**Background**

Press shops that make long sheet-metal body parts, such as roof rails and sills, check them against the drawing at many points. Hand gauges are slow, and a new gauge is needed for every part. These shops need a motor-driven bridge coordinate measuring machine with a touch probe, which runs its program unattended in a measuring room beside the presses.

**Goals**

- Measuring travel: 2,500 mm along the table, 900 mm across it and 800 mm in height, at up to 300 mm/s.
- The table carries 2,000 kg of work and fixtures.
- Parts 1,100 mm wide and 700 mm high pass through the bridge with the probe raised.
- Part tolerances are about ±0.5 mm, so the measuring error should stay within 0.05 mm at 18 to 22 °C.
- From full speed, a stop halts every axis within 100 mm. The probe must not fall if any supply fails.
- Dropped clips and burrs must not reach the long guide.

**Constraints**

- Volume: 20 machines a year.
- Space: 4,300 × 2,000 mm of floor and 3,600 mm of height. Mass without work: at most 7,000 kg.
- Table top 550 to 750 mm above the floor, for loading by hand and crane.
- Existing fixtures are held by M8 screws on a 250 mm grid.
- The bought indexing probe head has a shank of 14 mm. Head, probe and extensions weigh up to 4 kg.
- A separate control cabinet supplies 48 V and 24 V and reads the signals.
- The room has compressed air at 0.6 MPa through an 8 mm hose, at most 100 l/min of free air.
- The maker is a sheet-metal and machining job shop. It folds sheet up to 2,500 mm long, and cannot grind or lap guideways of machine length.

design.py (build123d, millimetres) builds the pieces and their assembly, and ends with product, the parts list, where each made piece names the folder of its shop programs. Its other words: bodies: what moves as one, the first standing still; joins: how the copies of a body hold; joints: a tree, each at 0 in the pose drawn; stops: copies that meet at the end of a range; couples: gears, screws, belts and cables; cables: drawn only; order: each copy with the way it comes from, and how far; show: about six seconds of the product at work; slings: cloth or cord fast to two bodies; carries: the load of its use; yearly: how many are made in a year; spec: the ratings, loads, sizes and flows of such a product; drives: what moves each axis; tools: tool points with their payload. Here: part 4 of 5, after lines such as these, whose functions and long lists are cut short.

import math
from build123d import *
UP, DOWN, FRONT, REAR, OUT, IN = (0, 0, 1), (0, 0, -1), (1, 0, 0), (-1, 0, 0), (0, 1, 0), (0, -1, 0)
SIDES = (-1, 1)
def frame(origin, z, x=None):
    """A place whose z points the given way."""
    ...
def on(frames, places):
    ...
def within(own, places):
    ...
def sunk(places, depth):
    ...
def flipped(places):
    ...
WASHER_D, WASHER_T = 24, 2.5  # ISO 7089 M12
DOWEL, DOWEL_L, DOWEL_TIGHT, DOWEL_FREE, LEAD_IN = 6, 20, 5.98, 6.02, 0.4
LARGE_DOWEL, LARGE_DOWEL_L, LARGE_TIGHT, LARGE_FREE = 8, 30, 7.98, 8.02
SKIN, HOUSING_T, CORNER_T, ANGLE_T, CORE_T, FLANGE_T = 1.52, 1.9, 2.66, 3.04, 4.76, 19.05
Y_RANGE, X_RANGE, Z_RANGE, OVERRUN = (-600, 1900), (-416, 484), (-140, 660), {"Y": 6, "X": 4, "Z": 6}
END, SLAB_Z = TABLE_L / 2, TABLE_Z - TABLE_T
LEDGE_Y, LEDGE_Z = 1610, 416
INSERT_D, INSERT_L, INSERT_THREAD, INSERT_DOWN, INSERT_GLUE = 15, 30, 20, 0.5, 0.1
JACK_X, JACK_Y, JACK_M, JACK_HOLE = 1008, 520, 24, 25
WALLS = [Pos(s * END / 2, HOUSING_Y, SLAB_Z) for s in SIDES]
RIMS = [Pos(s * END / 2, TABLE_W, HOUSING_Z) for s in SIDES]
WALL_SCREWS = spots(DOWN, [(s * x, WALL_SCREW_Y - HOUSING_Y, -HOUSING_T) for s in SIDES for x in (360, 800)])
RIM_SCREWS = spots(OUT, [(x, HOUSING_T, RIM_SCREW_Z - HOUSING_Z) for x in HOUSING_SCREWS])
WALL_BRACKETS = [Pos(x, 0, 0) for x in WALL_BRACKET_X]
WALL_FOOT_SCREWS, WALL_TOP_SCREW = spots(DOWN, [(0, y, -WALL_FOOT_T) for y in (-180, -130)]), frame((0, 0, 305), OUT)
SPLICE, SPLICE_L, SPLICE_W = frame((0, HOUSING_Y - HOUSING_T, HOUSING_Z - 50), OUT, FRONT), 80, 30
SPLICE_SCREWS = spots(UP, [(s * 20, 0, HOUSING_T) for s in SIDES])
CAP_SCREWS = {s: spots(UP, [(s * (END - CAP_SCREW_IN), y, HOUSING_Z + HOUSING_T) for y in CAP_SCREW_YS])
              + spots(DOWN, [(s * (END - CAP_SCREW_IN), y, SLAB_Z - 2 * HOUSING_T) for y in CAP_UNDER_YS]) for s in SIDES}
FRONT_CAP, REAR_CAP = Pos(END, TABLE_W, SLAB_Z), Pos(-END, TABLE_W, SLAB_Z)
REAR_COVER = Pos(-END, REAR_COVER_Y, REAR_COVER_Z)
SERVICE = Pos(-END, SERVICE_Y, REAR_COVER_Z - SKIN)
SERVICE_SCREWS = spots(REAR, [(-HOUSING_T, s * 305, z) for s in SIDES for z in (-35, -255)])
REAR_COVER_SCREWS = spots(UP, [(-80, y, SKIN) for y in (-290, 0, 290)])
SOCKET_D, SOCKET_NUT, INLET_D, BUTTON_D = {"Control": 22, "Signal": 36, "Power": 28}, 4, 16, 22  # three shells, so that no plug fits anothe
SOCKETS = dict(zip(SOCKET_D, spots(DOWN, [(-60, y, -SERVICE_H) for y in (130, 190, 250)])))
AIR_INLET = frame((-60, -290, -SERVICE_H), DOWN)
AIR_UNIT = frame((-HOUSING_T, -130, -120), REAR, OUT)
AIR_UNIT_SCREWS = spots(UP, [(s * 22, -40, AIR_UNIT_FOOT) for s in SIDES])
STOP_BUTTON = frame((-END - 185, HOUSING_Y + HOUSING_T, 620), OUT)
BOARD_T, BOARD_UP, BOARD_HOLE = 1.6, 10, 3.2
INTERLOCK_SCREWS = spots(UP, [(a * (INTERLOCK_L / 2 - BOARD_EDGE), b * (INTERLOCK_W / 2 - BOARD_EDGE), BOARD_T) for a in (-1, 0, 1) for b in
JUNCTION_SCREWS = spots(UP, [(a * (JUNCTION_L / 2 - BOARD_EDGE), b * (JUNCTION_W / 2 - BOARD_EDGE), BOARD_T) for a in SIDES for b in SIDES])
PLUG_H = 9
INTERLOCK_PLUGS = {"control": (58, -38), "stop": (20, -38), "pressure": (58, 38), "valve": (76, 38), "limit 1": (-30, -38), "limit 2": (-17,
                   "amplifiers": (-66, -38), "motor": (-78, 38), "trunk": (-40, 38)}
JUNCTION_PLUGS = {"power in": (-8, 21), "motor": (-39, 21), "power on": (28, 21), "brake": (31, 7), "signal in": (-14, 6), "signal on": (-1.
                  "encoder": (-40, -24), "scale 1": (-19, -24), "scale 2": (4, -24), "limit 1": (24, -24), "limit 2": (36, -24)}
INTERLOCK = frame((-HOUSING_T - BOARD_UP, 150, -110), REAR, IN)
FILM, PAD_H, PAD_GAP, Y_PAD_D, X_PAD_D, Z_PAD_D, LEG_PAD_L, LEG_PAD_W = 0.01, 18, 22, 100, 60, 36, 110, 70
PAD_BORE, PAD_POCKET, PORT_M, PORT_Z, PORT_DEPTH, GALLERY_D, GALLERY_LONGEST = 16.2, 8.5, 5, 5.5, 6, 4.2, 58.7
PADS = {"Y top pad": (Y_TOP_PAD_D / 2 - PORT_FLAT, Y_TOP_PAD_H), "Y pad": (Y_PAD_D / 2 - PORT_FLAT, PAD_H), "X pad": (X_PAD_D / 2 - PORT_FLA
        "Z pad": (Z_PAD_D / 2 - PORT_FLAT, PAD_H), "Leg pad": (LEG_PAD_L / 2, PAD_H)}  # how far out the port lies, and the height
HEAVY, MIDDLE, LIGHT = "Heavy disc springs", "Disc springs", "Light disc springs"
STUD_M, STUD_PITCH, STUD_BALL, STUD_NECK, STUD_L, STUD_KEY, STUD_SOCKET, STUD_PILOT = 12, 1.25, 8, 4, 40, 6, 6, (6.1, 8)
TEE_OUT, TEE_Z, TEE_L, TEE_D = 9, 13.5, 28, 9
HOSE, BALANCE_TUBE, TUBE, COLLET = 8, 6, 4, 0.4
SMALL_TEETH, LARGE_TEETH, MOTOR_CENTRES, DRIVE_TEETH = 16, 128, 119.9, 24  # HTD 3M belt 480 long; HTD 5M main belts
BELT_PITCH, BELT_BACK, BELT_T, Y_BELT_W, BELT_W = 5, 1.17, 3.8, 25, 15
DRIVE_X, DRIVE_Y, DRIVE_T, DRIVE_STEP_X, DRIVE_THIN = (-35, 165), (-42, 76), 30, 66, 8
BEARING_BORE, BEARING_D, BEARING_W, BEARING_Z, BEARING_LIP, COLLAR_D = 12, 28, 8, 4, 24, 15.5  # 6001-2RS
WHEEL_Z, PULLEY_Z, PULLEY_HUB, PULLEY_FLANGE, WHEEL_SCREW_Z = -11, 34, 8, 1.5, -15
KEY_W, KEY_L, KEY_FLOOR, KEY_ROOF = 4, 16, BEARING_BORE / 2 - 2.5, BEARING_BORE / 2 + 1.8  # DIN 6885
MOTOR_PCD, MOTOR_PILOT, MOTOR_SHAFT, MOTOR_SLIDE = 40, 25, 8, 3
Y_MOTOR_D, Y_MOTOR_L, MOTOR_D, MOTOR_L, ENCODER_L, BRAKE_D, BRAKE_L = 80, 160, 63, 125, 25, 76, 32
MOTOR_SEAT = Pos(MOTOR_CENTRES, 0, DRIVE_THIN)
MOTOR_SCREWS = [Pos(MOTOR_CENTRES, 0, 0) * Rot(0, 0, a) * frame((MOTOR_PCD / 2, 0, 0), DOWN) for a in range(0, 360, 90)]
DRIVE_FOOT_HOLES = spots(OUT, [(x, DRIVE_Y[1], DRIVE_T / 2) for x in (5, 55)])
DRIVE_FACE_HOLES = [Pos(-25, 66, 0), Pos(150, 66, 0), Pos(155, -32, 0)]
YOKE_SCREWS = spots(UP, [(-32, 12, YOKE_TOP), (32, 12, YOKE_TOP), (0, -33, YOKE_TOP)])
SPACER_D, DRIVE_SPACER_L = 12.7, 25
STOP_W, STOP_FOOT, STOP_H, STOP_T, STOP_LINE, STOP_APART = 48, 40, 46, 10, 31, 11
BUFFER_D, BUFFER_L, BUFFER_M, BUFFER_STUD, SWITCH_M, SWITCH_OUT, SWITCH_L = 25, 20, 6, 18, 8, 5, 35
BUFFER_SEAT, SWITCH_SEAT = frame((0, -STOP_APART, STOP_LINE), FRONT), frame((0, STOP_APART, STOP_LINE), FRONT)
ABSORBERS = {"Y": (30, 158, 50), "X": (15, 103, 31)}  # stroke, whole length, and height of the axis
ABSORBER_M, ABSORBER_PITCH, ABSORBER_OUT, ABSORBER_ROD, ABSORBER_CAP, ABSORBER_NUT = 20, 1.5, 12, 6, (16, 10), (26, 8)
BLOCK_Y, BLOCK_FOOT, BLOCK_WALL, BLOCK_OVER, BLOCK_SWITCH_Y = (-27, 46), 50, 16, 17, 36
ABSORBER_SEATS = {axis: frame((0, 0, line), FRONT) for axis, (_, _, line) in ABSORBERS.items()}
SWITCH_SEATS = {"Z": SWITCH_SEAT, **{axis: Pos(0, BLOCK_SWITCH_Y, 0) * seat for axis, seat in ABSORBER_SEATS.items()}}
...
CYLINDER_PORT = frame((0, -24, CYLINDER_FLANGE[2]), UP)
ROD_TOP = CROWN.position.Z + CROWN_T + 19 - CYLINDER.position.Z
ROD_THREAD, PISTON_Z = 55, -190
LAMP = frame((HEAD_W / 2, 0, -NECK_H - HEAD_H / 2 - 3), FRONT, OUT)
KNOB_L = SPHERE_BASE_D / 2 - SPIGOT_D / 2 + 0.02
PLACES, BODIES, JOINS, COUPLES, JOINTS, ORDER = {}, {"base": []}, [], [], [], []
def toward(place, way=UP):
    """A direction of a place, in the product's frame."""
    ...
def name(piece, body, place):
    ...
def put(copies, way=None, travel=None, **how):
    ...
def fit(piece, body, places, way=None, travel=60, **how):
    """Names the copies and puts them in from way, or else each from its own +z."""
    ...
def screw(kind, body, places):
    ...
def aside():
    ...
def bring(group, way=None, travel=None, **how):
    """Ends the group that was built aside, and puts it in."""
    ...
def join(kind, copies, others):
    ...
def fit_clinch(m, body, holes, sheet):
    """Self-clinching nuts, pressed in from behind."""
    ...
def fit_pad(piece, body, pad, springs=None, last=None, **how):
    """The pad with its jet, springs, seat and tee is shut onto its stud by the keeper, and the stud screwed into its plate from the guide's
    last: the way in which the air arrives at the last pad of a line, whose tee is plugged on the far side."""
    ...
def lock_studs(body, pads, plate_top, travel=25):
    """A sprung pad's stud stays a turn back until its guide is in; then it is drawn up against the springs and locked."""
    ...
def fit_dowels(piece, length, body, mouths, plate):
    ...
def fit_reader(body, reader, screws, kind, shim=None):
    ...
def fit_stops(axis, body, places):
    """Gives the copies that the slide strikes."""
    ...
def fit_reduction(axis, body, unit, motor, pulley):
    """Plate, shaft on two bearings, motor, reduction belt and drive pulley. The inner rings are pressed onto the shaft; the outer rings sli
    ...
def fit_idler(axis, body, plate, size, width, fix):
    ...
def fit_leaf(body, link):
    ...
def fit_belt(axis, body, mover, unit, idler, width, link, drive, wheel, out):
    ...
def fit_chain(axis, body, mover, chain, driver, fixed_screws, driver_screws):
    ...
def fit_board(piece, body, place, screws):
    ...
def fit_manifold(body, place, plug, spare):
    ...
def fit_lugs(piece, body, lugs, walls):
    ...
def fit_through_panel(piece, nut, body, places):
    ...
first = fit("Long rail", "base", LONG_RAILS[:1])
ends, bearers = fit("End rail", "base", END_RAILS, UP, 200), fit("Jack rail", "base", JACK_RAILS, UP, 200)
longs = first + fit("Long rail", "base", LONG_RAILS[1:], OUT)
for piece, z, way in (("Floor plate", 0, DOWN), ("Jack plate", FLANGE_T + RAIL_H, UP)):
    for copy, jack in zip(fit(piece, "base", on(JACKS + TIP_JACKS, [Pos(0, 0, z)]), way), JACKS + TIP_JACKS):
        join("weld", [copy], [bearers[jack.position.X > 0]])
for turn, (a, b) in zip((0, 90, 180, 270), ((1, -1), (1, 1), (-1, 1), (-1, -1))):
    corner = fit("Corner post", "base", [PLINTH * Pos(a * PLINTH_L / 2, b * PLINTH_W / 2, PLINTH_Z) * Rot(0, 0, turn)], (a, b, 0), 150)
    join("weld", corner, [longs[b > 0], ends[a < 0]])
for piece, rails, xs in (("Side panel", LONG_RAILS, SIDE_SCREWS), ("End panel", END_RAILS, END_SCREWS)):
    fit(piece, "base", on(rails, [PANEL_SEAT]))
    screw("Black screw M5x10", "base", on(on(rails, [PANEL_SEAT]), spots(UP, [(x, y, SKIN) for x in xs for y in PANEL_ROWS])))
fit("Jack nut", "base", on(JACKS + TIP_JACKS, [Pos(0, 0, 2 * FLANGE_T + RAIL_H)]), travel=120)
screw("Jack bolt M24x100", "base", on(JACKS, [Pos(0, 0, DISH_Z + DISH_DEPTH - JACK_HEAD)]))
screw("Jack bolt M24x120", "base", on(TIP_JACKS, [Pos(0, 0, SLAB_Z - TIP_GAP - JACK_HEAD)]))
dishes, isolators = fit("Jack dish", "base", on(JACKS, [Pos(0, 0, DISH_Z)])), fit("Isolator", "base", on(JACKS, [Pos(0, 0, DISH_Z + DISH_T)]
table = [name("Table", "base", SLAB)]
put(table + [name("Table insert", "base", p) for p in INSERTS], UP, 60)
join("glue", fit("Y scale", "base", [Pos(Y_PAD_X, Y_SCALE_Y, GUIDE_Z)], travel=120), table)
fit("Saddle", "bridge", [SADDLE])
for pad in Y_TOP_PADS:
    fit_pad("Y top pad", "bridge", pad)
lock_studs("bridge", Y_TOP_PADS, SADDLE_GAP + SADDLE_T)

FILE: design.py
fit_reader("bridge", Y_READER, Y_READER_SCREWS, "Screw M3x40", "Reader block")

fit_manifold("bridge", Y_MANIFOLD, "Tube plug", MANIFOLD_PORTS[1::2])
for k, (bracket, pad) in enumerate(zip(BRACKETS, Y_INNER_PADS + Y_OUTER_PADS)):
    aside()
    fit_dowels("Dowel", DOWEL_L, "bridge", on([bracket], BRACKET_DOWELS), fit("Pad bracket", "bridge", [bracket]))
    fit_pad("Y pad", "bridge", pad, **({"springs": HEAVY} if k > 1 else {"last": DOWN}))
    bring(f"flank pad {k + 1}", DOWN, 150)
screw("Screw M10x50", "bridge", on(BRACKETS, BRACKET_SCREWS))
lock_studs("bridge", Y_INNER_PADS, PAD_GAP + BRACKET_T)
aside()
fit("Y link post", "bridge", [Y_POST])
fit_leaf("bridge", Y_LINK)
bring("Y link", DOWN, 100)
screw("Screw M6x45", "bridge", on([Y_POST], Y_POST_SCREWS))
fit("Y cable arm", "bridge", [Y_ARM], OUT, 100)
screw("Button screw M5x10", "bridge", on([Y_ARM], Y_ARM_SCREWS))
bellows_angles = fit("Bellows angle", "bridge", BELLOWS_ANGLES)
screw("Screw M5x10", "bridge", on(BELLOWS_ANGLES, BELLOWS_SCREWS))
bring("saddle", FRONT, END - COLUMN_X + SADDLE_L)
lock_studs("bridge", Y_OUTER_PADS, PAD_GAP + BRACKET_T)
y_buffers = fit_stops("Y", "base", Y_STOPS)

# Y drive: the outboard bracket closes over the slack belt, and only then are the belts tightened
aside()
y_motor, y_pulley = fit_reduction("Y", "base", Y_DRIVE, "Y motor", "Wide drive pulley")
fit("Y drive foot", "base", [Y_FOOT], FRONT)
screw("Screw M8x25", "base", sunk(on([Y_DRIVE], DRIVE_FOOT_HOLES), 9 - Y_FOOT_T))
bring("Y drive", REAR, 100)
screw("Screw M8x25", "base", on([Y_FOOT], Y_FOOT_SCREWS))
y_idler = fit_idler("Y", "base", Y_IDLER, "Wide", Y_BELT_W, "Screw M6x25")
fit_belt("Y", "base", "bridge", Y_DRIVE, Y_IDLER, Y_BELT_W, Y_LINK, y_pulley, y_idler, [[700, 0, 0], [0, 55, 0], [0, 0, 250]])
fit("Outboard bracket", "base", [Y_DRIVE])
screw("Screw M6x70", "base", on([Y_DRIVE], YOKE_SCREWS))

# Service panel
aside()
service = fit("Service panel", "base", [SERVICE])
fit_clinch(4, "base", sunk(on([SERVICE], REAR_COVER_SCREWS), SKIN), service)
fit_clinch(3, "base", sunk(on([SERVICE * INTERLOCK], INTERLOCK_SCREWS), BOARD_T + BOARD_UP), service)
for use, socket in SOCKETS.items():
    fit_through_panel(f"{use} socket", f"{use} socket nut", "base", [SERVICE * socket])
fit_through_panel("Air inlet", "Inlet nut", "base", [SERVICE * AIR_INLET])
fit_board("Interlock board", "base", SERVICE * INTERLOCK, INTERLOCK_SCREWS)
bring("service panel", REAR, 250)
screw("Screw M5x12", "base", on([SERVICE], SERVICE_SCREWS))
fit("Air unit", "base", [SERVICE * AIR_UNIT], travel=110)
screw("Screw M4x16", "base", on([SERVICE * AIR_UNIT], AIR_UNIT_SCREWS))
bellows_end = fit("Bellows end", "base", [BELLOWS_END])
screw("Screw M5x12", "base", on([BELLOWS_END], BELLOWS_END_SCREWS))

# Column and guide housing
aside()
foot, side = fit("Core foot", "bridge", [CORE_FOOT]), fit("Core inner side", "bridge", CORE_SIDES[:1], IN, 60)
webs = fit("Core rear web", "bridge", CORE_WEBS[:1], OUT, 220) + fit("Core front web", "bridge", CORE_WEBS[1:], OUT, 220)
sides = side + fit("Core outer side", "bridge", CORE_SIDES[1:], OUT, 60)
plates = foot + fit("Core head", "bridge", [CORE_HEAD])
join("weld", sides, webs + plates)
join("weld", webs, plates)
fit_dowels("Large dowel", LARGE_DOWEL_L, "bridge", on([CORE_FOOT], flipped(CORE_DOWELS)), foot)
bring("column core", UP, 100)
screw("Screw M12x45", "bridge", on([CORE_FOOT], CORE_BOLTS))
for s, rim in zip(SIDES, RIMS):
    aside()
    fit_clinch(4, "base", sunk(CAP_SCREWS[s][:1], HOUSING_T), copy := fit("Guide rim", "base", [rim]))
    bring(f"{copy[0]} with its nut", UP, 100)
screw("Screw M5x12", "base", on(RIMS, RIM_SCREWS))
fit("Wall bracket", "base", on(WALLS, WALL_BRACKETS), OUT, 220)
screw("Screw M6x45", "base", on(on(WALLS, WALL_BRACKETS), WALL_FOOT_SCREWS))


def fit_wall(k):
    aside()
    fit_clinch(4, "base", sunk(CAP_SCREWS[SIDES[k]][1:], HOUSING_T), copy := fit("Guide wall", "base", [WALLS[k]]))
    if k:
        aside()
        fit_clinch(4, "base", sunk(on([SPLICE], SPLICE_SCREWS), HOUSING_T), fit("Wall splice", "base", [SPLICE]))
        bring("splice with its nuts", REAR, SPLICE_L)
        screw("Button screw M4x6", "base", [SPLICE * SPLICE_SCREWS[k]])
    bring(f"{copy[0]} with its nuts", path=[[0, 0, -3], [0, 200, 0]])
    screw("Screw M5x12", "base", on([WALLS[k]], WALL_SCREWS))
    screw("Button screw M5x12", "base", on([WALLS[k]], on(WALL_BRACKETS, [WALL_TOP_SCREW])))


fit_wall(1)
fit_chain("Y", "base", "bridge", Y_CHAIN, Y_DRIVER, Y_CHAIN_SCREWS, Y_DRIVER_SCREWS)
fit_wall(0)
screw("Button screw M4x6", "base", [SPLICE * SPLICE_SCREWS[0]])

# The leg is bolted to the beam, and the two are lowered together onto the column's dowels
fit_dowels("Large dowel", LARGE_DOWEL_L, "bridge", COLUMN_DOWELS, plates[1:])
aside()
aside()
leg = fit("Leg", "bridge", [LEG])
leg_head = fit("Leg head", "bridge", [LEG_HEAD])
join("weld", leg_head + fit("Leg foot", "bridge", [LEG_FOOT], DOWN), leg)
fit_dowels("Large dowel", LARGE_DOWEL_L, "bridge", LEG_DOWELS, leg_head)
fit_pad("Leg pad", "bridge", LEG_PAD, last=IN, way=DOWN, travel=70)
fit("Stud nut", "bridge", [LEG_PAD * Pos(0, 0, PAD_GAP + FLANGE_T)], path=[[0, 0, 24], [0, 70, 0]])
join("snap", fit("Hole plug", "bridge", [LEG_WINDOW], travel=15), leg)
bring("leg", UP, 60)
beam = fit("Beam", "bridge", [BEAM])
fit("Beam washer", "bridge", sunk(LEG_BOLTS, WASHER_T))
screw("Screw M12x200", "bridge", LEG_BOLTS)
bring("beam with leg", UP, 60)
fit("Beam washer", "bridge", sunk(COLUMN_BOLTS, WASHER_T))
screw("Screw M12x200", "bridge", COLUMN_BOLTS)

# Strip and scale are laid on the bare beam, the scale with its maker's guide, which runs on the beam's lapped underside
join("glue", fit("Scale strip", "bridge", [frame((BEAM_X, BEAM_L / 2, BEAM_MID_Z), FRONT, OUT)]), beam)
join("glue", fit("X scale", "bridge", [X_READER * Pos(sum(X_RANGE) / 2, 0, 0)]), beam)
RING_PADS = RING_FRONT + RING_SIDES + RING_REAR


def sprung(pad):
    """A ring's pads are sprung behind the ram and on the leg's side."""
    return min(toward(pad)) < 0


def fit_ring(ring_place, deck):
    dowels = fit("Dowel", "carriage", on([ring_place], on(RING_DOWELS, [Pos(0, 0, -DOWEL_L / 2)])), toward(ring_place), 25)
    join("press", dowels, deck)
    aside()
    copy, pads = fit("Ram ring", "carriage", [ring_place]), on([ring_place], RING_PADS)
    for pad in pads:
        fit_pad("Z pad", "carriage", pad, LIGHT if sprung(pad) else None, FRONT if toward(pad)[1] > 0 else None,
                path=[[(STUD_L - 2) * v for v in toward(pad, DOWN)], [60 * v for v in toward(ring_place)]])
    lock_studs("carriage", [pad for pad in pads if not sprung(pad)], PAD_GAP + PLATE_T)
    bring(f"pads in {copy[0]}", toward(ring_place), 30)
    screw("Screw M6x60", "carriage", on([ring_place], RING_SCREWS))


def fit_side_plate(piece, place, pads, dowels, springs=None):
    fit_dowels("Dowel", DOWEL_L, "carriage", on([place], dowels[-1] + dowels[1]), fit(piece, "carriage", [place]))
    for pad in pads:
        fit_pad("X pad", "carriage", pad, springs)


# The carriage is built round the beam: the top deck with the front plates is lowered clear of the strip, then come rear plate and bottom deck
aside()
deck = fit("Top deck", "carriage", [TOP_DECK])
for pad in X_TOP_PADS:
    fit_pad("X pad", "carriage", pad)
lock_studs("carriage", X_TOP_PADS, PAD_GAP + DECK_T)
fit_ring(RINGS[0], deck)
fit("Rear mast", "carriage", MASTS[:2])
fit("Front mast", "carriage", [MASTS[2], MASTS[3]])
screw("Screw M8x35", "carriage", MAST_FOOT_SCREWS)
aside()
fit("Z reader angle", "carriage", [Z_ANGLE])
fit_reader("carriage", Z_READER, sunk(on([Z_READER], READER_HOLES), -ANGLE_T), "Screw M3x10")
bring("Z read head", DOWN, 40)
screw("Screw M4x12", "carriage", on([Z_ANGLE], Z_ANGLE_SCREWS))
for k, place in enumerate(FRONT_PLATES):
    aside()
    fit_side_plate("Front plate", place, X_FRONT_PADS[2 * k:2 * k + 2], FRONT_DOWELS)
    lock_studs("carriage", X_FRONT_PADS[2 * k:2 * k + 2], PAD_GAP + PLATE_T)
    bring(f"front plate {k + 1}", DOWN, 40)
fit("Screw M8x30", "carriage", DECK_SCREWS[1][:4], travel=MAST_L + 50)
bring("carriage", path=[[3, 0, 0], [0, 0, 300]])
aside()
fit_side_plate("Rear plate", REAR_PLATE, X_REAR_PADS, REAR_DOWELS, HEAVY)
fit_reader("carriage", X_READER, X_READER_SCREWS, "Screw M3x30", "Reader shim")
aside()
fit("X link post", "carriage", [X_POST])
fit_leaf("carriage", X_LINK)
bring("X link", REAR, 40)
screw("Screw M5x75", "carriage", on([X_POST], X_POST_SCREWS))
fit("X cable arm", "carriage", [X_ARM], REAR)
screw("Screw M5x12", "carriage", on([X_ARM], X_ARM_SCREWS))
bring("rear plate", path=[[0, 0, -15], [-100, 0, 0]])
fit("Screw M8x30", "carriage", DECK_SCREWS[1][4:], travel=MAST_L + 50)
aside()
z_motor, z_pulley = fit_reduction("Z", "carriage", Z_DRIVE, "Z motor", "Drive pulley")
bring("Z drive", UP, 1200)
screw("Screw M6x25", "carriage", Z_DRIVE_SCREWS)
aside()
deck = fit("Bottom deck", "carriage", [BOTTOM_DECK])
for pad in X_BOTTOM_PADS:
    fit_pad("X pad", "carriage", pad, MIDDLE, last=FRONT)
fit_ring(RINGS[1], deck)
fit_board("Junction board", "carriage", CARRIAGE_BOARD, JUNCTION_SCREWS)
fit_manifold("carriage", CARRIAGE_MANIFOLD, "Hose plug", MANIFOLD_ENDS[:1])
fit("Balance regulator", "carriage", [REGULATOR])
screw("Screw M4x12", "carriage", on([REGULATOR], REGULATOR_SCREWS))
fit("Standoff M5x70", "carriage", sunk(on([COLLAR], COLLAR_SCREWS), SKIN + COLLAR_UP), travel=20)
bring("bottom deck", DOWN, 150)
screw("Screw M8x30", "carriage", DECK_SCREWS[-1])
lock_studs("carriage", X_REAR_PADS, PAD_GAP + PLATE_T)
lock_studs("carriage", X_BOTTOM_PADS, PAD_GAP + DECK_T, 120)

# X drive, cable tray and chain
fit("Drive spacer", "bridge", sunk(on([X_DRIVE], DRIVE_FACE_HOLES), DRIVE_SPACER_L))
aside()
x_motor, x_pulley = fit_reduction("X", "bridge", X_DRIVE, "X motor", "Drive pulley")
bring("X drive", REAR, 250)
screw("Screw M6x70", "bridge", sunk(on([X_DRIVE], DRIVE_FACE_HOLES[:1]), -DRIVE_T))
screw("Screw M6x50", "bridge", sunk(on([X_DRIVE], DRIVE_FACE_HOLES[1:]), -DRIVE_THIN))
aside()
fit_clinch(4, "bridge", sunk(on([BEAM_COVER], BEAM_COVER_SCREWS), SKIN), fit("Cable tray", "bridge", [BEAM_COVER]))
bring("cable tray", REAR, 250)
screw("Screw M5x12", "bridge", LEG_TRAY_SCREWS + COLUMN_TRAY_SCREWS)
join("glue", fit("Riser bush", "bridge", [Pos(*RISER, BEAM_Z + HOUSING_T)], travel=30), plates[1:])
fit("Idler block", "bridge", [IDLER_BLOCK])
fit("Screw M6x30", "bridge", on([IDLER_BLOCK], IDLER_BLOCK_SCREWS), travel=IDLER_BLOCK_L + 30)
x_idler = fit_idler("X", "bridge", X_IDLER, "Narrow", BELT_W, "Screw M6x25")
fit_belt("X", "bridge", "carriage", X_DRIVE, X_IDLER, BELT_W, X_LINK, x_pulley, x_idler, [[-200, 0, 0]])
x_buffers = fit_stops("X", "bridge", X_STOPS)
fit_board("Junction board", "bridge", BRIDGE_BOARD, JUNCTION_SCREWS)
fit_chain("X", "bridge", "carriage", X_CHAIN, X_DRIVER, X_CHAIN_SCREWS, X_DRIVER_SCREWS)

# The ram is lowered through its rings, and hung from the tower plate
z_buffers = fit_stops("Z", "carriage", Z_STOPS[:1])
aside()
ram = fit("Ram", "ram", [RAM])
join("glue", fit("Z scale", "ram", [frame((RAM_X + Z_SCALE_X, RAM_Y - RAM_W / 2, Z_SCALE_Z + Z_SCALE_L / 2), IN, UP)]), ram)
aside()
fit("Ram cap", "ram", [RAM_CAP])
fit_leaf("ram", Z_LINK)
bring("ram cap", UP, 100)
screw("Screw M6x25", "ram", on([RAM_CAP], RAM_CAP_SCREWS))
put([name("Balance cylinder", "ram", CYLINDER), name("Balance rod", "carriage", CYLINDER)], UP, CYLINDER_L + 20)
screw("Screw M5x25", "ram", on([CYLINDER], CYLINDER_SCREWS))
bring("ram", UP, 2300)
lock_studs("carriage", filter(sprung, on(RINGS, RING_PADS)), PAD_GAP + PLATE_T)
z_buffers += fit_stops("Z", "carriage", Z_STOPS[1:])
under, over = CROWN * Rot(180, 0, 0), CROWN * Pos(0, 0, CROWN_T)
for piece, z in (("Rod nut", DAMPER_SET + 2.5), ("Rod washer", DAMPER_SET), ("Damping ring", 0)):
    fit(piece, "carriage", [under * Pos(0, 0, z)], UP)
aside()
crown = fit("Tower plate", "carriage", [CROWN])
fit("Idler hanger", "carriage", [HANGER], DOWN)
screw("Screw M6x25", "carriage", on([HANGER], HANGER_SCREWS))
z_idler = fit_idler("Z", "carriage", Z_IDLER, "Narrow", BELT_W, "Screw M6x30")
bring("tower plate", UP, 150)
screw("Screw M8x25", "carriage", MAST_HEAD_SCREWS)
for piece, z in (("Damping ring", 0), ("Rod washer", DAMPER_SET), ("Rod nut", DAMPER_SET + 2.5)):
    fit(piece, "carriage", [over * Pos(0, 0, z)])
fit_belt("Z", "carriage", "ram", Z_DRIVE, Z_IDLER, BELT_W, Z_LINK, z_pulley, z_idler, [[0, 200, 0]])
join("tie", fit("Cable tie", "carriage", [CROWN * Pos(*TIE_AT)], in_place="tied"), crown)

# Covers
aside()
wrap = fit("Beam cover", "bridge", [BEAM_COVER])
join("weld", fit("Beam cover end", "bridge", [BEAM_COVER], IN) + fit("Beam cover end", "bridge", [BEAM_COVER * Pos(0, BEAM_L - SKIN, 0)], OUT), wrap)
bring("beam cover", REAR, 300)
screw("Button screw M4x6", "bridge", on([BEAM_COVER], BEAM_COVER_SCREWS))
shell_screws = on([COLUMN], SHELL_INNER_SCREWS + SHELL_OUTER_SCREWS)
fit("Standoff M5x20", "bridge", sunk(shell_screws, SKIN + SHELL_UP), travel=20)
aside()
side = fit("Shell inner side", "bridge", SHELL_SIDES[:1])
front, back = fit("Shell front", "bridge", [COLUMN], OUT), fit("Shell back", "bridge", [COLUMN], OUT)
join("weld", side, front + back)
fit_lugs("Shell lug", "bridge", SHELL_LUGS, [front, front, back, back])
bring("column shell", IN, COLUMN_W + 20)
fit("Shell outer side", "bridge", SHELL_SIDES[1:], OUT)
screw("Button screw M5x10", "bridge", shell_screws)
screw("Button screw M4x6", "bridge", on(SHELL_LUGS, [LUG_SCREW]))
fit("Tower back", "carriage", [CARRIAGE], REAR, 150)
screw("Button screw M5x12", "carriage", on([CARRIAGE], TOWER_SCREWS))
aside()
wrap = fit("Tower wrap", "carriage", [CARRIAGE])
join("weld", fit("Tower lid", "carriage", [CARRIAGE * Pos(0, 0, TOWER_TOP - SKIN)]), wrap)
fit_lugs("Tower lug", "carriage", TOWER_LUGS, [wrap] * 4)
bring("tower cover", FRONT, 380)
screw("Button screw M4x6", "carriage", on(TOWER_LUGS, [LUG_SCREW]))
aside()
join("weld", fit("Collar wrap", "carriage", [COLLAR]), fit("Collar floor", "carriage", [COLLAR], DOWN, 80))
bring("collar", DOWN, 820)
screw("Button screw M5x10", "carriage", on([COLLAR], COLLAR_SCREWS))
aside()
join("glue", fit("Hood left", "carriage", [CARRIAGE]), fit("Hood right", "carriage", [CARRIAGE], OUT))
bring("hood", FRONT, 400)
screw("Button screw M4x25", "carriage", on([CARRIAGE], HOOD_SCREWS))
bellows = fit("Rear bellows", "base", BELLOWS[:1], path=[[0, 0, 28], [-1200, 0, 0]]) + fit("Front bellows", "base", BELLOWS[1:], FRONT, 2200)
for copy, angle, end in zip(bellows, bellows_angles, bellows_end + fit("Front cap", "base", [FRONT_CAP], FRONT)):
    join("glue", [copy], [angle, end])  # self-adhesive hook-and-loop tape, which pulls apart
aside()
wrap = fit("Rear cap", "base", [REAR_CAP])
join("weld", fit("Cap outer end", "base", [CAP_OUTER_END], OUT) + fit("Cap inner end", "base", [REAR_CAP], IN), wrap)
fit_through_panel("Stop button", "Button nut", "base", [STOP_BUTTON])
bring("rear cap", REAR, 300)
screw("Button screw M4x6", "base", CAP_SCREWS[-1] + CAP_SCREWS[1])
aside()
join("weld", fit("Rear cover", "base", [REAR_COVER]), fit("Rear cover end", "base", [REAR_COVER], IN))
bring("rear cover", REAR, 200)
screw("Button screw M4x6", "base", on([SERVICE], REAR_COVER_SCREWS))

# Head, probe, reference sphere and the work
fit("Head flange", "ram", [HEAD], DOWN)
screw("Screw M6x25", "ram", on([HEAD], HEAD_FLANGE_SCREWS))
put([name("Head body", "ram", HEAD), name("Head lamp", "ram", HEAD * LAMP), name("Head swivel", "swivel", TILT), name("Head tilt", "tilt", TILT)], DOWN, SHANK_L + 10)
screw("Set screw M6x30", "ram", [HEAD * SHANK_SCREW * Pos(0, 0, 30 + SHANK_D / 2 - RAM_W / 2)])
fit("Probe", "tilt", [TILT * Pos(0, 0, -PROBE_NOSE)], DOWN, 20)
fit("Stylus", "tilt", [TILT * Pos(0, 0, -PROBE_NOSE - PROBE_L)], DOWN, 10)

fit("Sphere base", "base", [SPHERE])
fit("Sphere pillar", "base", [SPHERE * Pos(0, 0, SPHERE_BASE_H)])
fit("Pillar knob", "base", [KNOB], travel=25)
fit("Reference sphere", "base", [SPHERE * Pos(0, 0, SPHERE_BASE_H + PILLAR_H)], travel=20)
join("rests", fit("Pressing", "base", [PRESSING_AT], path=[[700, 0, 0], [0, 0, 300]]), table)


# ---------------------------------------------------------------- hoses and cables

AIR, WIRE, BEND = "blue plastic", "black rubber", 3.2
TRUNK, MOTOR_LEAD, SIGNAL_LEAD, SWITCH_LEAD = 9, 6, 4.5, 3.5
CABLES = []


def cable(d, finish, *runs):
    """Each run is a body and the corners of the way on it; from one run to the next the cable hangs in a loop."""
    through = []
    for body, *corners in runs:
        edges = path([tuple(p) for p in corners], [BEND * d] * len(corners))
        through += [[body, list(e @ t), list(e % t)] for e, t in [*[(e, 0) for e in edges], (edges[-1], 1)]]
    CABLES.append({"d": d, "finish": finish, "through": through})


def at(place, *points):
    return [(place * Pos(*p)).position for p in points]


def leave(port, length):
    return at(port, (0, 0, 0), (0, 0, length))


def reach(port, length):
    return leave(port, length)[::-1]


def plugs(place, layout):
    return {use: place * Pos(x, y, BOARD_T + PLUG_H) for use, (x, y) in layout.items()}


def tee(pad, piece):
    return pad * Pos(PADS[piece][0] + TEE_OUT, 0, FILM + TEE_Z)


def tees(frames):
    """The way of one tube through the tees of pads that stand round a guide."""
    corners = []
    for a, b in zip(frames, frames[1:]):
        along, normal = Vector(toward(a, OUT)), Vector(toward(b))
        if abs(along.dot(normal)) > 0.1:
            corners.append(a.position + along * ((b.position - a.position).dot(normal) / along.dot(normal)))
    return [*corners, frames[-1].position]


def switch_end(axis, stop):
    return stop * SWITCH_SEATS[axis] * frame((0, 0, SWITCH_OUT - SWITCH_L), DOWN)


def motor_ends(unit, d, length, way):
    """Where the leads leave a motor's case and its encoder."""
    x, y, _ = way
    return (unit * MOTOR_SEAT * frame((x * r, y * r, z), way) for r, z in ((d / 2, length - 20), (22, length + ENCODER_L / 2)))


CONTROL, SIGNAL, POWER = (SERVICE * s * frame((0, 0, -SOCKET_IN), DOWN) for s in SOCKETS.values())
interlock, bridge_board, carriage_board = plugs(SERVICE * INTERLOCK, INTERLOCK_PLUGS), plugs(BRIDGE_BOARD, JUNCTION_PLUGS), plugs(CARRIAGE_BOARD, JUNCTION_PLUGS)
y_ports, carriage_ports = on([Y_MANIFOLD], MANIFOLD_PORTS), on([CARRIAGE_MANIFOLD], MANIFOLD_PORTS)
BEHIND = Pos(-END, 0, SLAB_Z)


def in_chain(chain, r, bend, free, lane):
    """A cable's way along the chain's lower run and round its bend, and its place in the last link."""
    middle, corner = chain * Pos(0, lane * CHAIN_LANE, CHAIN_H / 2), r / math.cos(math.radians(15))
    turn = [(middle * Pos(bend, 0, r) * Rot(0, -a, 0) * Pos(0, 0, -corner)).position for a in range(15, 180, 30)]
    return [*at(middle, (-60, 0, 0)), *turn, *at(middle, (bend - CHAIN_PITCH, 0, 2 * r))], at(middle, (free + CHAIN_END, 0, 2 * r))[0]


def y_loop(lane, x, z):
    """From behind the table along the housing's floor, and through the chain to the saddle's arm."""
    y, (way, arm) = Y_CHAIN_Y + lane * CHAIN_LANE, in_chain(Y_CHAIN, Y_CHAIN_R, Y_CHAIN_BEND, Y_CHAIN_FREE, lane)
    return at(BEHIND, (x, y, z), (40, y, z), (200, y, 6)) + way, tuple(arm)


def column(x, riser_x, riser_y):
    """Past the dovetail's edge, through saddle and core, and out of the riser."""
    return [*at(SADDLE, (x, 120, -40), (x, 60, 50)), *at(Pos(*RISER, BEAM_Z), (riser_x, riser_y, -200), (riser_x, riser_y, 70))]


def x_loop(lane, y):
    """Along the beam cover's floor into the chain, out of it on the carriage's arm, through the rear plate and down behind the beam."""
    x, (way, arm) = X_CHAIN_X + lane * CHAIN_LANE, in_chain(X_CHAIN, X_CHAIN_R, X_CHAIN_BEND, X_CHAIN_FREE, lane)
    floor = [(x, 1390, BEAM_Z + 150), (x, 1330, BEAM_Z + 7), *way]
    return floor, [arm, (x, RAM_Y + y, arm.Z), *at(CARRIAGE, (-157, y, 40), (-157, y, -126))]


def z_loop(y, d):
    """Over the ring, up behind the ram to the tie under the tower plate, and down in a loop to the ram's cap."""
    top, rear, front = DECK_TOP + MAST_L - d / 2 - 0.4, TIE_AT[0] - 20, TIE_AT[0] + 20
    return at(CARRIAGE, (rear, y, 240), (rear, y, top), (front, y, top), (front, y, top - 40))


# Air: inlet, service unit, the saddle's manifold, the carriage's manifold
unit_in, unit_out = on([SERVICE * AIR_UNIT], AIR_UNIT_PORTS)
cable(HOSE, AIR, ("base", *leave(SERVICE * AIR_INLET * frame((0, 0, -INLET_IN), DOWN), 80), *reach(unit_in, 50)))
floor, arm = y_loop(1, -125, 80)
cable(HOSE, AIR, ("base", *leave(unit_out, 40), *at(BEHIND, (-125, 930, 80)), *floor), ("bridge", arm, (-597, *arm[1:]), *reach(Y_MANIFOLD * MANIFOLD_ENDS[0], 30)))
floor, arm = x_loop(-1, 68)
cable(HOSE, AIR, ("bridge", *leave(Y_MANIFOLD * MANIFOLD_ENDS[1], 28), *at(SADDLE, (195, 122, -75), (18, 122, -75)), *column(18, -9, 0)[1:], *floor),
      ("carriage", *arm, *at(CARRIAGE, (-100, 58, -126), (30, 58, -126), (30, 180, -123)), *reach(CARRIAGE_MANIFOLD * MANIFOLD_ENDS[1], 33)))
for port, s, k in ((y_ports[0], -1, 0), (y_ports[4], 1, 1)):
    line = [tee(Y_OUTER_PADS[k], "Y pad"), tee(Y_TOP_PADS[k], "Y top pad"), tee(Y_INNER_PADS[k], "Y pad")]
    start = at(line[0], (0, s * -35, 0))[0]
    cable(TUBE, AIR, ("bridge", *leave(port, 45), (start.X - 30 * s, start.Y + 32, start.Z - 8), start, *tees(line)))
leg_tee = tee(LEG_PAD, "Leg pad").position
cable(TUBE, AIR, ("bridge", *leave(y_ports[2], 25), *at(SADDLE, (125, 108, -45), (50, 108, -45), (24, 104, -10), (24, 45, 40)), *column(0, 0, 0)[2:], *at(BEAM_COVER, (-196, 1470, 70), (-196, 1420, 5), (-196, LEG_HOSE[1], 5), (-100, LEG_HOSE[1], 20)),
                  (*LEG_HOSE, BEAM_Z + 20), (*LEG_HOSE, BEAM_Z - 60), leg_tee + (0, 27, 200), leg_tee + (0, 27, 0), leg_tee))
for port, s, k, z in ((carriage_ports[0], -1, 0, -20), (carriage_ports[4], 1, 1, -80)):
    low, high, top, rear, bottom = (tee(pad, "X pad") for pad in (*X_FRONT_PADS[2 * k:2 * k + 2], X_TOP_PADS[k], X_REAR_PADS[k], X_BOTTOM_PADS[k]))
    level = top.position.Z
    over = [(high.position.X, high.position.Y, level), top.position + (22, 0, 0), top.position - (22, 0, 0), (rear.position.X, rear.position.Y, level)]
    cable(TUBE, AIR, ("carriage", *leave(port, 112 + z), *at(CARRIAGE, (50, s * 150, z), (10, s * 178, -118), (-38.5, s * 178, -118)), low.position - (0, 0, 37), *over, *tees([rear, bottom])))
for port, ring_place, s in ((carriage_ports[1], RINGS[0], 1), (carriage_ports[3], RINGS[1], -1)):
    ring_pads = on([ring_place], RING_FRONT[::-s] + [RING_SIDES[s < 0], RING_REAR[0], RING_SIDES[s > 0]])
    cable(TUBE, AIR, ("carriage", *leave(port, 40), *at(CARRIAGE, (*DECK_WAY, -72), (*DECK_WAY, s * (DECK_TOP + RING_H / 2 + PADS["Z pad"][0] + TEE_OUT))), *tees([tee(pad, "Z pad") for pad in ring_pads])))
cable(TUBE, AIR, ("carriage", *leave(carriage_ports[2], 55), *at(CARRIAGE, (88, 42, -57)), *reach(REGULATOR * REGULATOR_PORTS[1], 24)))
cable(BALANCE_TUBE, AIR, ("carriage", *leave(REGULATOR * REGULATOR_PORTS[0], 24), *at(CARRIAGE, (88, -42, -60), (68, -88, 20), (68, -86, 225)), *z_loop(-82, BALANCE_TUBE)),
      ("ram", *at(RAM_CAP, (-14, -82, 0), (-14, -82, 58)), *reach(CYLINDER * CYLINDER_PORT, 28)))

# The two trunks, from the interlock board and the signal socket to the bridge's board, and on to the carriage's
for start, use, x, lane, side, window, under in ((leave(interlock["trunk"], 52), "power", -75, 0, 1, 45, -64), (leave(SIGNAL, 31.5), "signal", -30, -18, -1, 56, -53)):
    floor, arm = y_loop(min(side, 0), x, 102)
    cable(TRUNK, WIRE, ("base", *start, *at(BEHIND, (x, 1180, 102)), *floor),
          ("bridge", arm, (COLUMN_X + lane, *arm[1:]), *column(lane, 5, 8 * side), *reach(bridge_board[use + " in"], 68 + 8 * side)))
    floor, arm = x_loop(max(side, 0), window)
    cable(TRUNK, WIRE, ("bridge", *leave(bridge_board[use + " on"], 34), *floor),
          ("carriage", *arm, *at(CARRIAGE, (-105 - 7 * side, window - 15, -126), (-80 - 7 * side, under, -126), (10, under, -126), (20, under, -45 - 7 * side)), *reach(carriage_board[use + " in"], 63 - 7 * side)))

# On the base
y_case, y_encoder = motor_ends(Y_DRIVE, Y_MOTOR_D, Y_MOTOR_L, REAR)
cable(TRUNK, WIRE, ("base", *leave(POWER, 50), *reach(interlock["amplifiers"], 37.5)))
cable(MOTOR_LEAD, WIRE, ("base", *leave(interlock["motor"], 71.5), *at(BEHIND, (-94, 1200, 92)), *reach(y_case, 158)))
cable(SIGNAL_LEAD, WIRE, ("base", *leave(SIGNAL * Pos(6, 0, 0), 18), *at(BEHIND, (-105, 1090, 88), (-105, 1400, 88)), *reach(y_encoder, 180)))
cable(MOTOR_LEAD, WIRE, ("base", *leave(CONTROL, 60), *reach(interlock["control"], 36)))
for use, port, out in zip(("valve", "pressure"), on([SERVICE * AIR_UNIT], AIR_UNIT_PLUGS), (40, 25)):
    cable(SWITCH_LEAD, WIRE, ("base", *leave(interlock[use], out), *at(interlock[use], (20, 45, out)), *reach(port, 32)))
cable(SWITCH_LEAD, WIRE, ("base", *leave(interlock["stop"], 60), *at(BEHIND, (-142, 1150, 92), (-142, 1520, 92)), *reach(STOP_BUTTON * frame((0, 0, -BUTTON_IN), DOWN), 60)))
for use, stop, s, y in zip(("limit 1", "limit 2"), Y_STOPS, SIDES, (1311, 1306)):
    end, turn = switch_end("Y", stop), s * (END - 26)
    cable(SWITCH_LEAD, WIRE, ("base", *leave(interlock[use], 20 + 5 * s), *at(BEHIND, (-38 - 3 * s, 1150, 90), (-24 - 3 * s, y, 90)), (-END - 24 - 3 * s, y, LEDGE_Z + 4), (turn, y, LEDGE_Z + 4),
                              (turn, 1400, LEDGE_Z + 4), (turn, 1400, end.position.Z), *reach(end, abs(turn - end.position.X))))

# On the bridge
x_case, x_encoder = motor_ends(X_DRIVE, MOTOR_D, MOTOR_L, IN)
cable(MOTOR_LEAD, WIRE, ("bridge", *leave(x_case, 60), *at(BRIDGE_BOARD, (0, 10, 120)), *reach(bridge_board["motor"], 50)))
cable(SIGNAL_LEAD, WIRE, ("bridge", *leave(x_encoder, 45), *reach(bridge_board["encoder"], 30)))
cable(SIGNAL_LEAD, WIRE, ("bridge", *at(Y_READER, (-READER_L / 2, 0, 9)), *at(Y_READER * Pos(-Y_PAD_X, 0), (60, 0, 9), (60, 105, 9), (10, 120, 9)), *column(10, 12.3, 0)[2:], *reach(bridge_board["scale 1"], 45)))
cable(SWITCH_LEAD, WIRE, ("bridge", *leave(switch_end("X", X_STOPS[1]), 25), *at(BRIDGE_BOARD, (70, -22, 45)), *reach(bridge_board["limit 2"], 32)))
cable(SWITCH_LEAD, WIRE, ("bridge", *leave(switch_end("X", X_STOPS[0]), 19), *at(BEAM_COVER, (-150, 70, 170), (-202, 70, 100), (-202, 70, 5), (-202, 1440, 5), (-202, 1440, 100)), *reach(bridge_board["limit 1"], 110)))

# On the carriage, and down the ram to the probe head
z_case, _ = motor_ends(Z_DRIVE, MOTOR_D, MOTOR_L, OUT)
z_brake = Z_DRIVE * MOTOR_SEAT * frame((0, 0, MOTOR_L + BRAKE_L), UP)
for d, start, use, z, x, y in ((MOTOR_LEAD, z_case, "motor", 195, 50, -90), (SIGNAL_LEAD, z_brake * Pos(0, 12, 0), "encoder", 203, 58, -92), (SWITCH_LEAD, z_brake * Pos(0, -24, 0), "brake", 210, 64, -95)):
    first = leave(start, 24 if start is z_case else 40)
    cable(d, WIRE, ("carriage", *first, *at(CARRIAGE, (-130, -86.6, z), (x, -86.6, z), (x, y, 20)), *reach(carriage_board[use], 45)))
cable(SIGNAL_LEAD, WIRE, ("carriage", *at(X_READER, (-READER_L / 2, 0, 9), (-58, 0, 9)), *at(CARRIAGE, (BACK_X - 9, -58, -116), (-20, -58, -116), (-20, -58, -22)), *reach(carriage_board["scale 1"], 90)))
cable(SIGNAL_LEAD, WIRE, ("carriage", *at(Z_READER, (-READER_L / 2, 0, 9), (-90, 0, 9)), *reach(carriage_board["scale 2"], 80)))
for use, stop, y in zip(("limit 1", "limit 2"), Z_STOPS, (-102, -108)):
    end = leave(switch_end("Z", stop), 18)
    cable(SWITCH_LEAD, WIRE, ("carriage", *end, (RAM_X + 60, RAM_Y - 70, end[1].Z), (RAM_X + 47, RAM_Y + y, end[1].Z - 25), *at(CARRIAGE, (47, y, 10)), *reach(carriage_board[use], 60)))
cable(SIGNAL_LEAD, WIRE, ("carriage", *leave(carriage_board["signal on"], 70), *at(CARRIAGE, (72, -86, -5), (72, -86, 235)), *z_loop(-92, SIGNAL_LEAD)),
      ("ram", *at(RAM_CAP, (-28, -82, 0), (-28, -82, 66), (-6, -34, 66), (PROBE_WAY, 0, 66)), *at(RAM, (PROBE_WAY, 0, 200), (0, 0, 100), (0, 0, SHANK_L - HEAD_FLANGE_T))))


# ---------------------------------------------------------------- the product

GREY, YELLOW, BLACK, STONE = "#8f979f paint", "#f2bb13 paint", "#1b1b1d paint", "#2c2c2f matt paint"
STEEL, SHEET, ALUMINIUM, AL_SHEET = "mild steel S235", "steel DC01", "aluminium 6061-T6", "aluminium 5052-H32"


def made(material, finish, *names, **more):
    return {n: {"folder": n.lower().replace(" ", "_"), "material": material, "finish": finish, **more} for n in names}


def bought(text, material, finish, grams, *names, **more):
    return {n: {"bought": text, "material": material, "finish": finish, "grams": grams, **more} for n in names}


def fine(depth, places):
    return threads(STUD_M, depth, places, pitch=STUD_PITCH)


def bushes(groups):
    return [t for m, depth, places in groups for t in threads(m, depth, places)]


def stud(m, length, z=0, pitch=None):
    return threads(m, length, [Pos(0, 0, z)], True, pitch)


def standoff(m, length, grams):
    return bought(f"male-female hexagon standoff M{m} x {length} + {STANDOFF[m][1]}", "brass", "nickel", grams, f"Standoff M{m}x{length}",
                  threads=stud(m, STANDOFF[m][1]) + threads(m, min(length - 2, 12), [Pos(0, 0, length)]))


def motor(axis, text, case, rotor):
    return {**bought(text, "steel and ferrite", BLACK, case, f"{axis} motor case", threads=threads(5, 10, within(MOTOR_SEAT, sunk(MOTOR_SCREWS, DRIVE_THIN)))),
            **bought(text, "steel and copper", "steel", rotor, f"{axis} motor rotor")}


def idler(size, width, grams):
    text = f"timing belt idler HTD 5M, 24 teeth, {width} mm belt, on two sealed ball bearings, bore 8"
    return {**bought(text, "aluminium", "aluminium", grams, f"{size} idler wheel"), **bought(text, "steel", "steel", grams / 2, f"{size} idler sleeve")}


def chain(axis, r, bend, free, grams):
    length = CHAIN_PITCH * round((2 * bend - free + math.pi * r) / CHAIN_PITCH)
    text = f"cable chain, inside 17 x 40, radius {r}, {length} long, with end bracket, side driver and tie combs"
    return {**bought(text, "PA6", "black plastic", grams, f"{axis} cable chain", threads=threads(4, CHAIN_NUT, CHAIN_NUTS)),
            **bought(text, "PA6", "black plastic", 15, f"{axis} chain driver", threads=threads(4, 2 * CHAIN_NUT, DRIVER_NUTS))}


def belt(piece, kind, width, length, grams):
    return bought(f"timing belt HTD {kind}, {width} wide, endless, {length} long", "rubber", "black rubber", grams, piece, flexible=True)


def long_belt(piece, width, length, grams):
    text = f"polyurethane timing belt HTD 5M with steel cords, {width} wide, {BELT_T} thick, made endless to length, {length} long"
    return bought(text, "rubber PU", "black rubber", grams, piece, flexible=True)


def pulley(piece, kind, teeth, width, bore, grams, screws):
    return bought(f"timing pulley HTD {kind}, {teeth} teeth, {width} mm belt, bore {bore}", "aluminium", "aluminium", grams, piece, threads=screws)


def tape(axis, length):
    return bought(f"gold-plated steel tape scale, 20 um pitch, self-adhesive, {length} long, with two bonded end clamps", "steel", "gold", round(length / 100), f"{axis} scale")


def absorber(axis, joules, kilograms, grams):
    stroke, whole, _ = ABSORBERS[axis]
    text = f"self-compensating hydraulic shock absorber M20 x 1.5, stroke {stroke}, {whole} long, {joules} J, for {kilograms} kg at 0.3 m/s"
    return {**bought(text, "steel", "blackened steel", grams, f"{axis} shock absorber", threads=stud(ABSORBER_M, absorber_body_l(axis), ABSORBER_OUT, ABSORBER_PITCH)),
            **bought(text, "steel", "chrome", 20, f"{axis} absorber rod"),
            **made(ALUMINIUM, "aluminium", f"{axis} stop block", threads=threads(ABSORBER_M, BLOCK_WALL, [ABSORBER_SEATS[axis]], pitch=ABSORBER_PITCH) + threads(SWITCH_M, BLOCK_WALL, [SWITCH_SEATS[axis]], pitch=1))}


def panel_socket(use, contacts, grams):
    d = SOCKET_D[use]
    return {**bought(f"circular panel socket, keyed, M{d} x 1, {contacts}", "zinc", "nickel", grams, f"{use} socket", threads=stud(d, 12, pitch=1)),
            **bought(f"panel nut M{d} x 1", "brass", "nickel", round(d / 3), f"{use} socket nut", threads=threads(d, SOCKET_NUT, [Pos(0, 0, SOCKET_NUT)], pitch=1))}


STANDARDS = {"Screw": "ISO4762", "Button screw": "ISO7380", "Black screw": "ISO7380", "Set screw": "ISO4026", "Jack bolt": "ISO4017"}
Z_MOTOR = "DC servo motor 24 V 100 W, 0.27 N m, 4.9 A, with RS-422 encoder and 24 V 2 N m spring-applied brake"
HEAD_UNIT = "indexing probe head with a 12 V DC gear motor for each of its two axes, 7.5 degree steps, 0.45 N m, shank 14"
TABLE_UNIT = "lapped black granite table 3600 x 1300 x 350 with dovetail guide, bonded inserts and engraved, painted load area, DIN 876 grade 0"
BALANCER = "low-friction air cylinder 32 x 840, single-acting, vented foot, head flange, port for 6 mm tube"
BUTTON_UNIT = "latching mushroom stop button 40 for a 22 hole, turn to release, two NC contacts with positive opening"
KEYED = f"{BEARING_BORE}, keyway"
DRIVE_SCREWS = threads(5, PULLEY_HUB_D / 2 - KEY_ROOF, PULLEY_SCREWS[:1]) + threads(5, (PULLEY_HUB_D - BEARING_BORE) / 2, PULLEY_SCREWS[1:])
PIECES = {
    **made(STEEL, BLACK, "Long rail", "End rail", "Jack rail", "Floor plate"),
    **made(STEEL, BLACK, "Jack plate", threads=threads(JACK_M, FLANGE_T, [Pos(0, 0, FLANGE_T)])),
    **made(SHEET, BLACK, "Corner post", "Side panel", "End panel"),
    **made("steel C45", "blackened steel", "Jack dish", "Drive shaft", "Y drive shaft"),
    **made(STEEL, "zinc steel", "Wall bracket"),
    **made("rubber NR", "black rubber", "Isolator", "Damping ring"),
    **made("stainless steel 303", "stainless steel", "Sphere base", threads=stud(8, SPHERE_STUD - 2.5, -2.5)),
    **made("stainless steel 303", "stainless steel", "Sphere pillar"),
    **made(SHEET, "#b4bac0 paint", "Guide wall", "Guide rim", "Rear cover", "Rear cover end"),
    **made(SHEET, YELLOW, "Front cap", "Rear cap", "Cap outer end", "Cap inner end"),
    **made(SHEET, "zinc steel", "Service panel", "Wall splice", "Y cable arm", "X cable arm", "Bellows angle", "Bellows end", "Z reader angle", "Bearing retainer", "Jaw plate"),
    **made(ALUMINIUM, "aluminium", "Stop block", threads=threads(SWITCH_M, STOP_T, [SWITCH_SEAT], pitch=1)),
    **made("FR4", "green", "Interlock board", "Junction board"),
    **made(ALUMINIUM, "dark grey anodised", "Y top pad", "Y pad", "X pad", "Z pad", "Leg pad"),
    **made("tool steel O1", "steel", "Ball seat", "Spring seat"),
    **made("alloy steel 42CrMo4", "blackened steel", "Ball stud", threads=stud(STUD_M, STUD_L - STUD_NECK, STUD_L, STUD_PITCH)),
    **made(ALUMINIUM, "aluminium", "Drive plate", "Y drive plate", "Outboard bracket", "Idler plate", "Drive spacer", "Idler block", "Belt jaw", "Reader shim", "Reader block",
           "Y link post", "X link post", "Y drive foot", "Rear mast", "Front mast", "Tower plate", "Idler hanger", "Ram cap"),
    **made(ALUMINIUM, "black anodised", "Head flange"),
    **{n: made(ALUMINIUM, "aluminium", n, threads=fine(depth, places))[n] for n, depth, places in (
        ("Saddle", SADDLE_T, SADDLE_STUDS), ("Pad bracket", BRACKET_T, BRACKET_STUD), ("Top deck", DECK_T, TOP_STUDS), ("Bottom deck", DECK_T, BOTTOM_STUDS),
        ("Front plate", PLATE_T, FRONT_STUDS), ("Rear plate", PLATE_T, REAR_STUDS), ("Ram ring", PLATE_T, RING_STUDS))},
    **made("stainless spring steel 301", "stainless steel", "Link leaf", "Pad keeper"),
    **made(STEEL, GREY, "Core foot", "Core inner side", "Core outer side", "Core rear web", "Core front web", "Core head", "Leg", "Leg head"),
    **made(STEEL, GREY, "Leg foot", threads=fine(FLANGE_T, LEG_STUD)),
    **made(SHEET, GREY, "Shell inner side", "Shell outer side", "Shell front", "Shell back", "Shell lug"),
    **made(AL_SHEET, GREY, "Cable tray", "Beam cover", "Beam cover end", "Tower wrap", "Tower back", "Tower lid", "Tower lug", "Collar wrap", "Collar floor"),
    **made(AL_SHEET, YELLOW, "Scale strip"),
    **made("PA12", YELLOW, "Hood left", "Hood right"),
    # The shop works no stone: table, beam and ram come lapped from a granite works
    **bought(TABLE_UNIT, "granite", STONE, 5_300_000, "Table", threads=bushes(SLAB_THREADS)),
    **bought(TABLE_UNIT, "stainless steel", "stainless steel", 32, "Table insert", threads=threads(8, INSERT_THREAD, [Pos()])),
    **bought("lapped black granite parallel 1655 x 220 x 90", "granite", STONE, 94_000, "Beam", threads=bushes(BEAM_THREADS)),
    **bought("lapped black granite square 1410 x 80 x 80, bored 50", "granite", STONE, 18_100, "Ram", threads=bushes(RAM_THREADS)),

    **{n: {"bought": f"{STANDARDS[kind]} {size}", **({"finish": "blackened steel"} if kind == "Black screw" else {})} for n in PLACES for kind, _, size in [n.rpartition(" ")] if kind in STANDARDS},
    "Jack nut": {"bought": "ISO4032 M24"}, "Stud nut": {"bought": "ISO4035 M12x1.25"}, "Rod nut": {"bought": "ISO7040 M10"}, "Switch nut": {"bought": "ISO4035 M8x1"},
    "Clinch nut M3": {"bought": "CLINCH M3"}, "Clinch nut M4": {"bought": "CLINCH M4"}, "Beam washer": {"bought": "ISO7089 M12"},
    "Dowel": {"bought": f"ISO2338 {DOWEL}x{DOWEL_L}"}, "Large dowel": {"bought": f"ISO2338 {LARGE_DOWEL}x{LARGE_DOWEL_L}"},
    **{f"{kind} {side} ring": {"bought": f"BEARING {size}"} for kind, size in (("Bearing", 6001), ("Outboard bearing", 6200)) for side in ("inner", "outer")},
    **standoff(3, BOARD_UP, 2), **standoff(5, SHELL_UP, 9), **standoff(5, COLLAR_UP, 32),
    **bought("large washer ISO 7093 M10", "steel", "zinc steel", 12, "Rod washer"),
    **bought("parallel key DIN6885 A 4 x 4 x 16, steel C45", "steel C45", "steel", 1.9, "Key"),
    **bought("disc springs DIN 2093 A, 16 x 8.2 x 0.9, two in series, free 2.5 high, 790 N as set", "spring steel", "blackened steel", 2.1, HEAVY),
    **bought("disc springs DIN 2093 B, 16 x 8.2 x 0.6, two in series, free 2.1 high, 330 N as set", "spring steel", "blackened steel", 1.4, MIDDLE),
    **bought("disc springs DIN 2093 B, 16 x 8.2 x 0.6, two in series, free 2.1 high, 210 N as set", "spring steel", "blackened steel", 1.4, LIGHT),
    **bought("sapphire orifice 0.15 in a brass insert 3 x 3", "brass", "brass", 0.2, "Jet"),
    **bought("push-in blanking plug 4 mm", "PP", "white plastic", 0.5, "Tube plug"), **bought("push-in blanking plug 8 mm", "PP", "white plastic", 1.5, "Hose plug"),
    **bought("swivel branch tee M5 with gasket, for 4 mm tube", "brass", "nickel", 6, "Air tee", threads=threads(PORT_M, 4.5, [frame((0, 0, 0), FRONT)], True)),
    **bought("push-in manifold, 8 mm through, five 4 mm ports", "PBT", "blue plastic", 45, "Manifold"),
    **bought("precision air regulator 0.01 to 0.4 MPa, relieving, push-in ports 4 in and 6 out", "aluminium", "aluminium", 140, "Balance regulator"),
    **bought("air service unit G1/4: shut-off valve, 5 um and 0.01 um filters, regulator with gauge, 24 V 2 W solenoid valve, pressure switch", "aluminium", "aluminium", 1100, "Air unit"),
    **bought("push-in bulkhead union for 8 mm hose, M16 x 1", "brass", "nickel", 35, "Air inlet", threads=stud(INLET_D, 12, pitch=1)),
    **bought("panel nut M16 x 1", "brass", "nickel", 3.5, "Inlet nut", threads=threads(INLET_D, SOCKET_NUT, [Pos(0, 0, SOCKET_NUT)], pitch=1)),
    **panel_socket("Power", "7 contacts of 25 A", 70), **panel_socket("Signal", "61 contacts of 5 A, screened", 110), **panel_socket("Control", "19 contacts of 5 A", 40),
    **bought(BUTTON_UNIT, "PA6", "red plastic", 45, "Stop button", threads=stud(BUTTON_D, 13, pitch=1.5)),
    **bought(BUTTON_UNIT, "PA6", "grey plastic", 4, "Button nut", threads=threads(BUTTON_D, BUTTON_NUT, [Pos(0, 0, BUTTON_NUT)], pitch=1.5)),
    **bought("flanged plastic bush 30 x 34 x 26, as the cables' grommet", "PA6", "black plastic", 8, "Riser bush"),
    **bought("hole plug 50 mm, flat head, panel 0.8 to 3.2", "PA6", "#8f979f plastic", 6, "Hole plug"),
    **bought("black nylon cable tie, 4.8 wide, 160 long", "PA6", "black plastic", 1, "Cable tie"),
    **chain("Y", Y_CHAIN_R, Y_CHAIN_BEND, Y_CHAIN_FREE, 650), **chain("X", X_CHAIN_R, X_CHAIN_BEND, X_CHAIN_FREE, 360),
    **bought("rubber buffer 25 x 20, one M6 stud 18 long, 130 N/mm", "rubber", "black rubber", 21, "Buffer", threads=stud(BUFFER_M, BUFFER_STUD)),
    **absorber("Y", 44, 350, 215), **absorber("X", 22, 90, 135),
    **bought("lock nut M20 x 1.5, 26 across flats", "steel", "blackened steel", 16, "Absorber nut", threads=threads(ABSORBER_M, ABSORBER_NUT[1], [Pos(0, 0, ABSORBER_NUT[1])], pitch=ABSORBER_PITCH)),
    **bought("optical proximity switch M8 x 1, 24 V, PNP normally closed, range adjustable 10 to 60 mm", "stainless steel", "nickel", 12, "Limit switch", threads=stud(SWITCH_M, SWITCH_L, SWITCH_OUT, 1)),
    **bought("optical read head 0.5 um, 5 V, RS-422 quadrature and reference mark", "zinc", BLACK, 45, "Read head", threads=threads(3, 10, READER_HOLES)),
    **tape("Y", Y_SCALE_L), **tape("X", X_SCALE_L), **tape("Z", Z_SCALE_L),
    **motor("Y", "DC servo motor 48 V 200 W, 0.76 N m, 5.2 A, with RS-422 encoder", 2700, 1100),
    **motor("X", "DC servo motor 24 V 100 W, 0.27 N m, 4.9 A, with RS-422 encoder", 1200, 550),
    **motor("Z", Z_MOTOR, 1200, 550), **bought(Z_MOTOR, "steel", "zinc steel", 650, "Z brake"),
    **pulley("Motor pulley", "3M", SMALL_TEETH, BELT_W, MOTOR_SHAFT, 9, threads(3, (PINION_HUB - MOTOR_SHAFT) / 2, [frame((PINION_HUB / 2, 0, PINION_SCREW_Z), FRONT)])),
    **pulley("Large pulley", "3M", LARGE_TEETH, BELT_W, KEYED, 250, threads(5, WHEEL_HUB / 2 - KEY_ROOF, [frame((WHEEL_HUB / 2, 0, WHEEL_SCREW_Z), FRONT)])),
    **pulley("Drive pulley", "5M", DRIVE_TEETH, BELT_W, KEYED, 59, DRIVE_SCREWS),
    **pulley("Wide drive pulley", "5M", DRIVE_TEETH, Y_BELT_W, KEYED, 82, DRIVE_SCREWS),
    **idler("Wide", Y_BELT_W, 70), **idler("Narrow", BELT_W, 48),
    **belt("Reduction belt", "3M", BELT_W, 480, 17),
    **long_belt("Y belt", Y_BELT_W, round(2 * Y_CENTRES / 5 + DRIVE_TEETH) * 5, 885),
    **long_belt("X belt", BELT_W, 2 * (X_SHAFT_Y - X_IDLER_Y) + 5 * DRIVE_TEETH, 215),
    **long_belt("Z belt", BELT_W, 2 * Z_CENTRES + 5 * DRIVE_TEETH, 150),
    **bought("pleated way cover, coated fabric, 236 wide, 165 to 2750 long", "fabric", "black fabric", 700, "Rear bellows", "Front bellows"),
    **bought(BALANCER, "aluminium", "aluminium", 620, "Balance cylinder"),
    **bought(BALANCER, "stainless steel", "chrome", 900, "Balance rod", threads=stud(ROD_M, ROD_THREAD, ROD_TOP)),
    **bought(HEAD_UNIT, "aluminium", BLACK, 430, "Head body"), **bought(HEAD_UNIT, "PC", "#e0453a plastic", 1, "Head lamp"), **bought(HEAD_UNIT, "aluminium", BLACK, 160, "Head swivel"),
    **bought(HEAD_UNIT, "aluminium", BLACK, 55, "Head tilt", threads=threads(8, 8, [frame((0, 0, -PROBE_NOSE), DOWN)])),
    **bought("touch-trigger probe 13.2 x 38, M8, for M2 styli", "stainless steel", "stainless steel", 22, "Probe", threads=stud(8, 6, 6) + threads(2, 5, [frame((0, 0, -PROBE_L), DOWN)])),
    **bought("stylus M2, 20 long, ruby ball 3", "stainless steel", "stainless steel", 0.5, "Stylus", threads=stud(2, 3, 3)),
    **bought("reference sphere 25 on an M6 stem, certified", "tungsten carbide", "chrome", 135, "Reference sphere", threads=stud(6, 9)),
    **bought("knurled thumb screw M5 x 16", "stainless steel", "stainless steel", 35, "Pillar knob", threads=stud(5, KNOB_L + 2, 2)),
    **bought("pressed steel roof rail, the work to be measured", "steel", BLACK, 2500, "Pressing", prop=True),
}


def stop_to_stop(axis, travel):
    return [end + s * OVERRUN[axis] for s, end in zip(SIDES, travel)]


def copies(piece, shape):
    return [place * shape for place in PLACES[piece]]


if __name__ == "__main__":
    assembly = Compound(children=[
        *copies("Long rail", make_long_rail()),  # Long rail
        *copies("End rail", make_end_rail()),  # End rail
        *copies("Jack rail", make_jack_rail()),  # Jack rail
        *copies("Floor plate", make_floor_plate()),  # Floor plate
        *copies("Jack plate", make_jack_plate()),  # Jack plate
        *copies("Corner post", make_corner_post()),  # Corner post
        *copies("Side panel", make_side_panel()),  # Side panel
        *copies("End panel", make_end_panel()),  # End panel
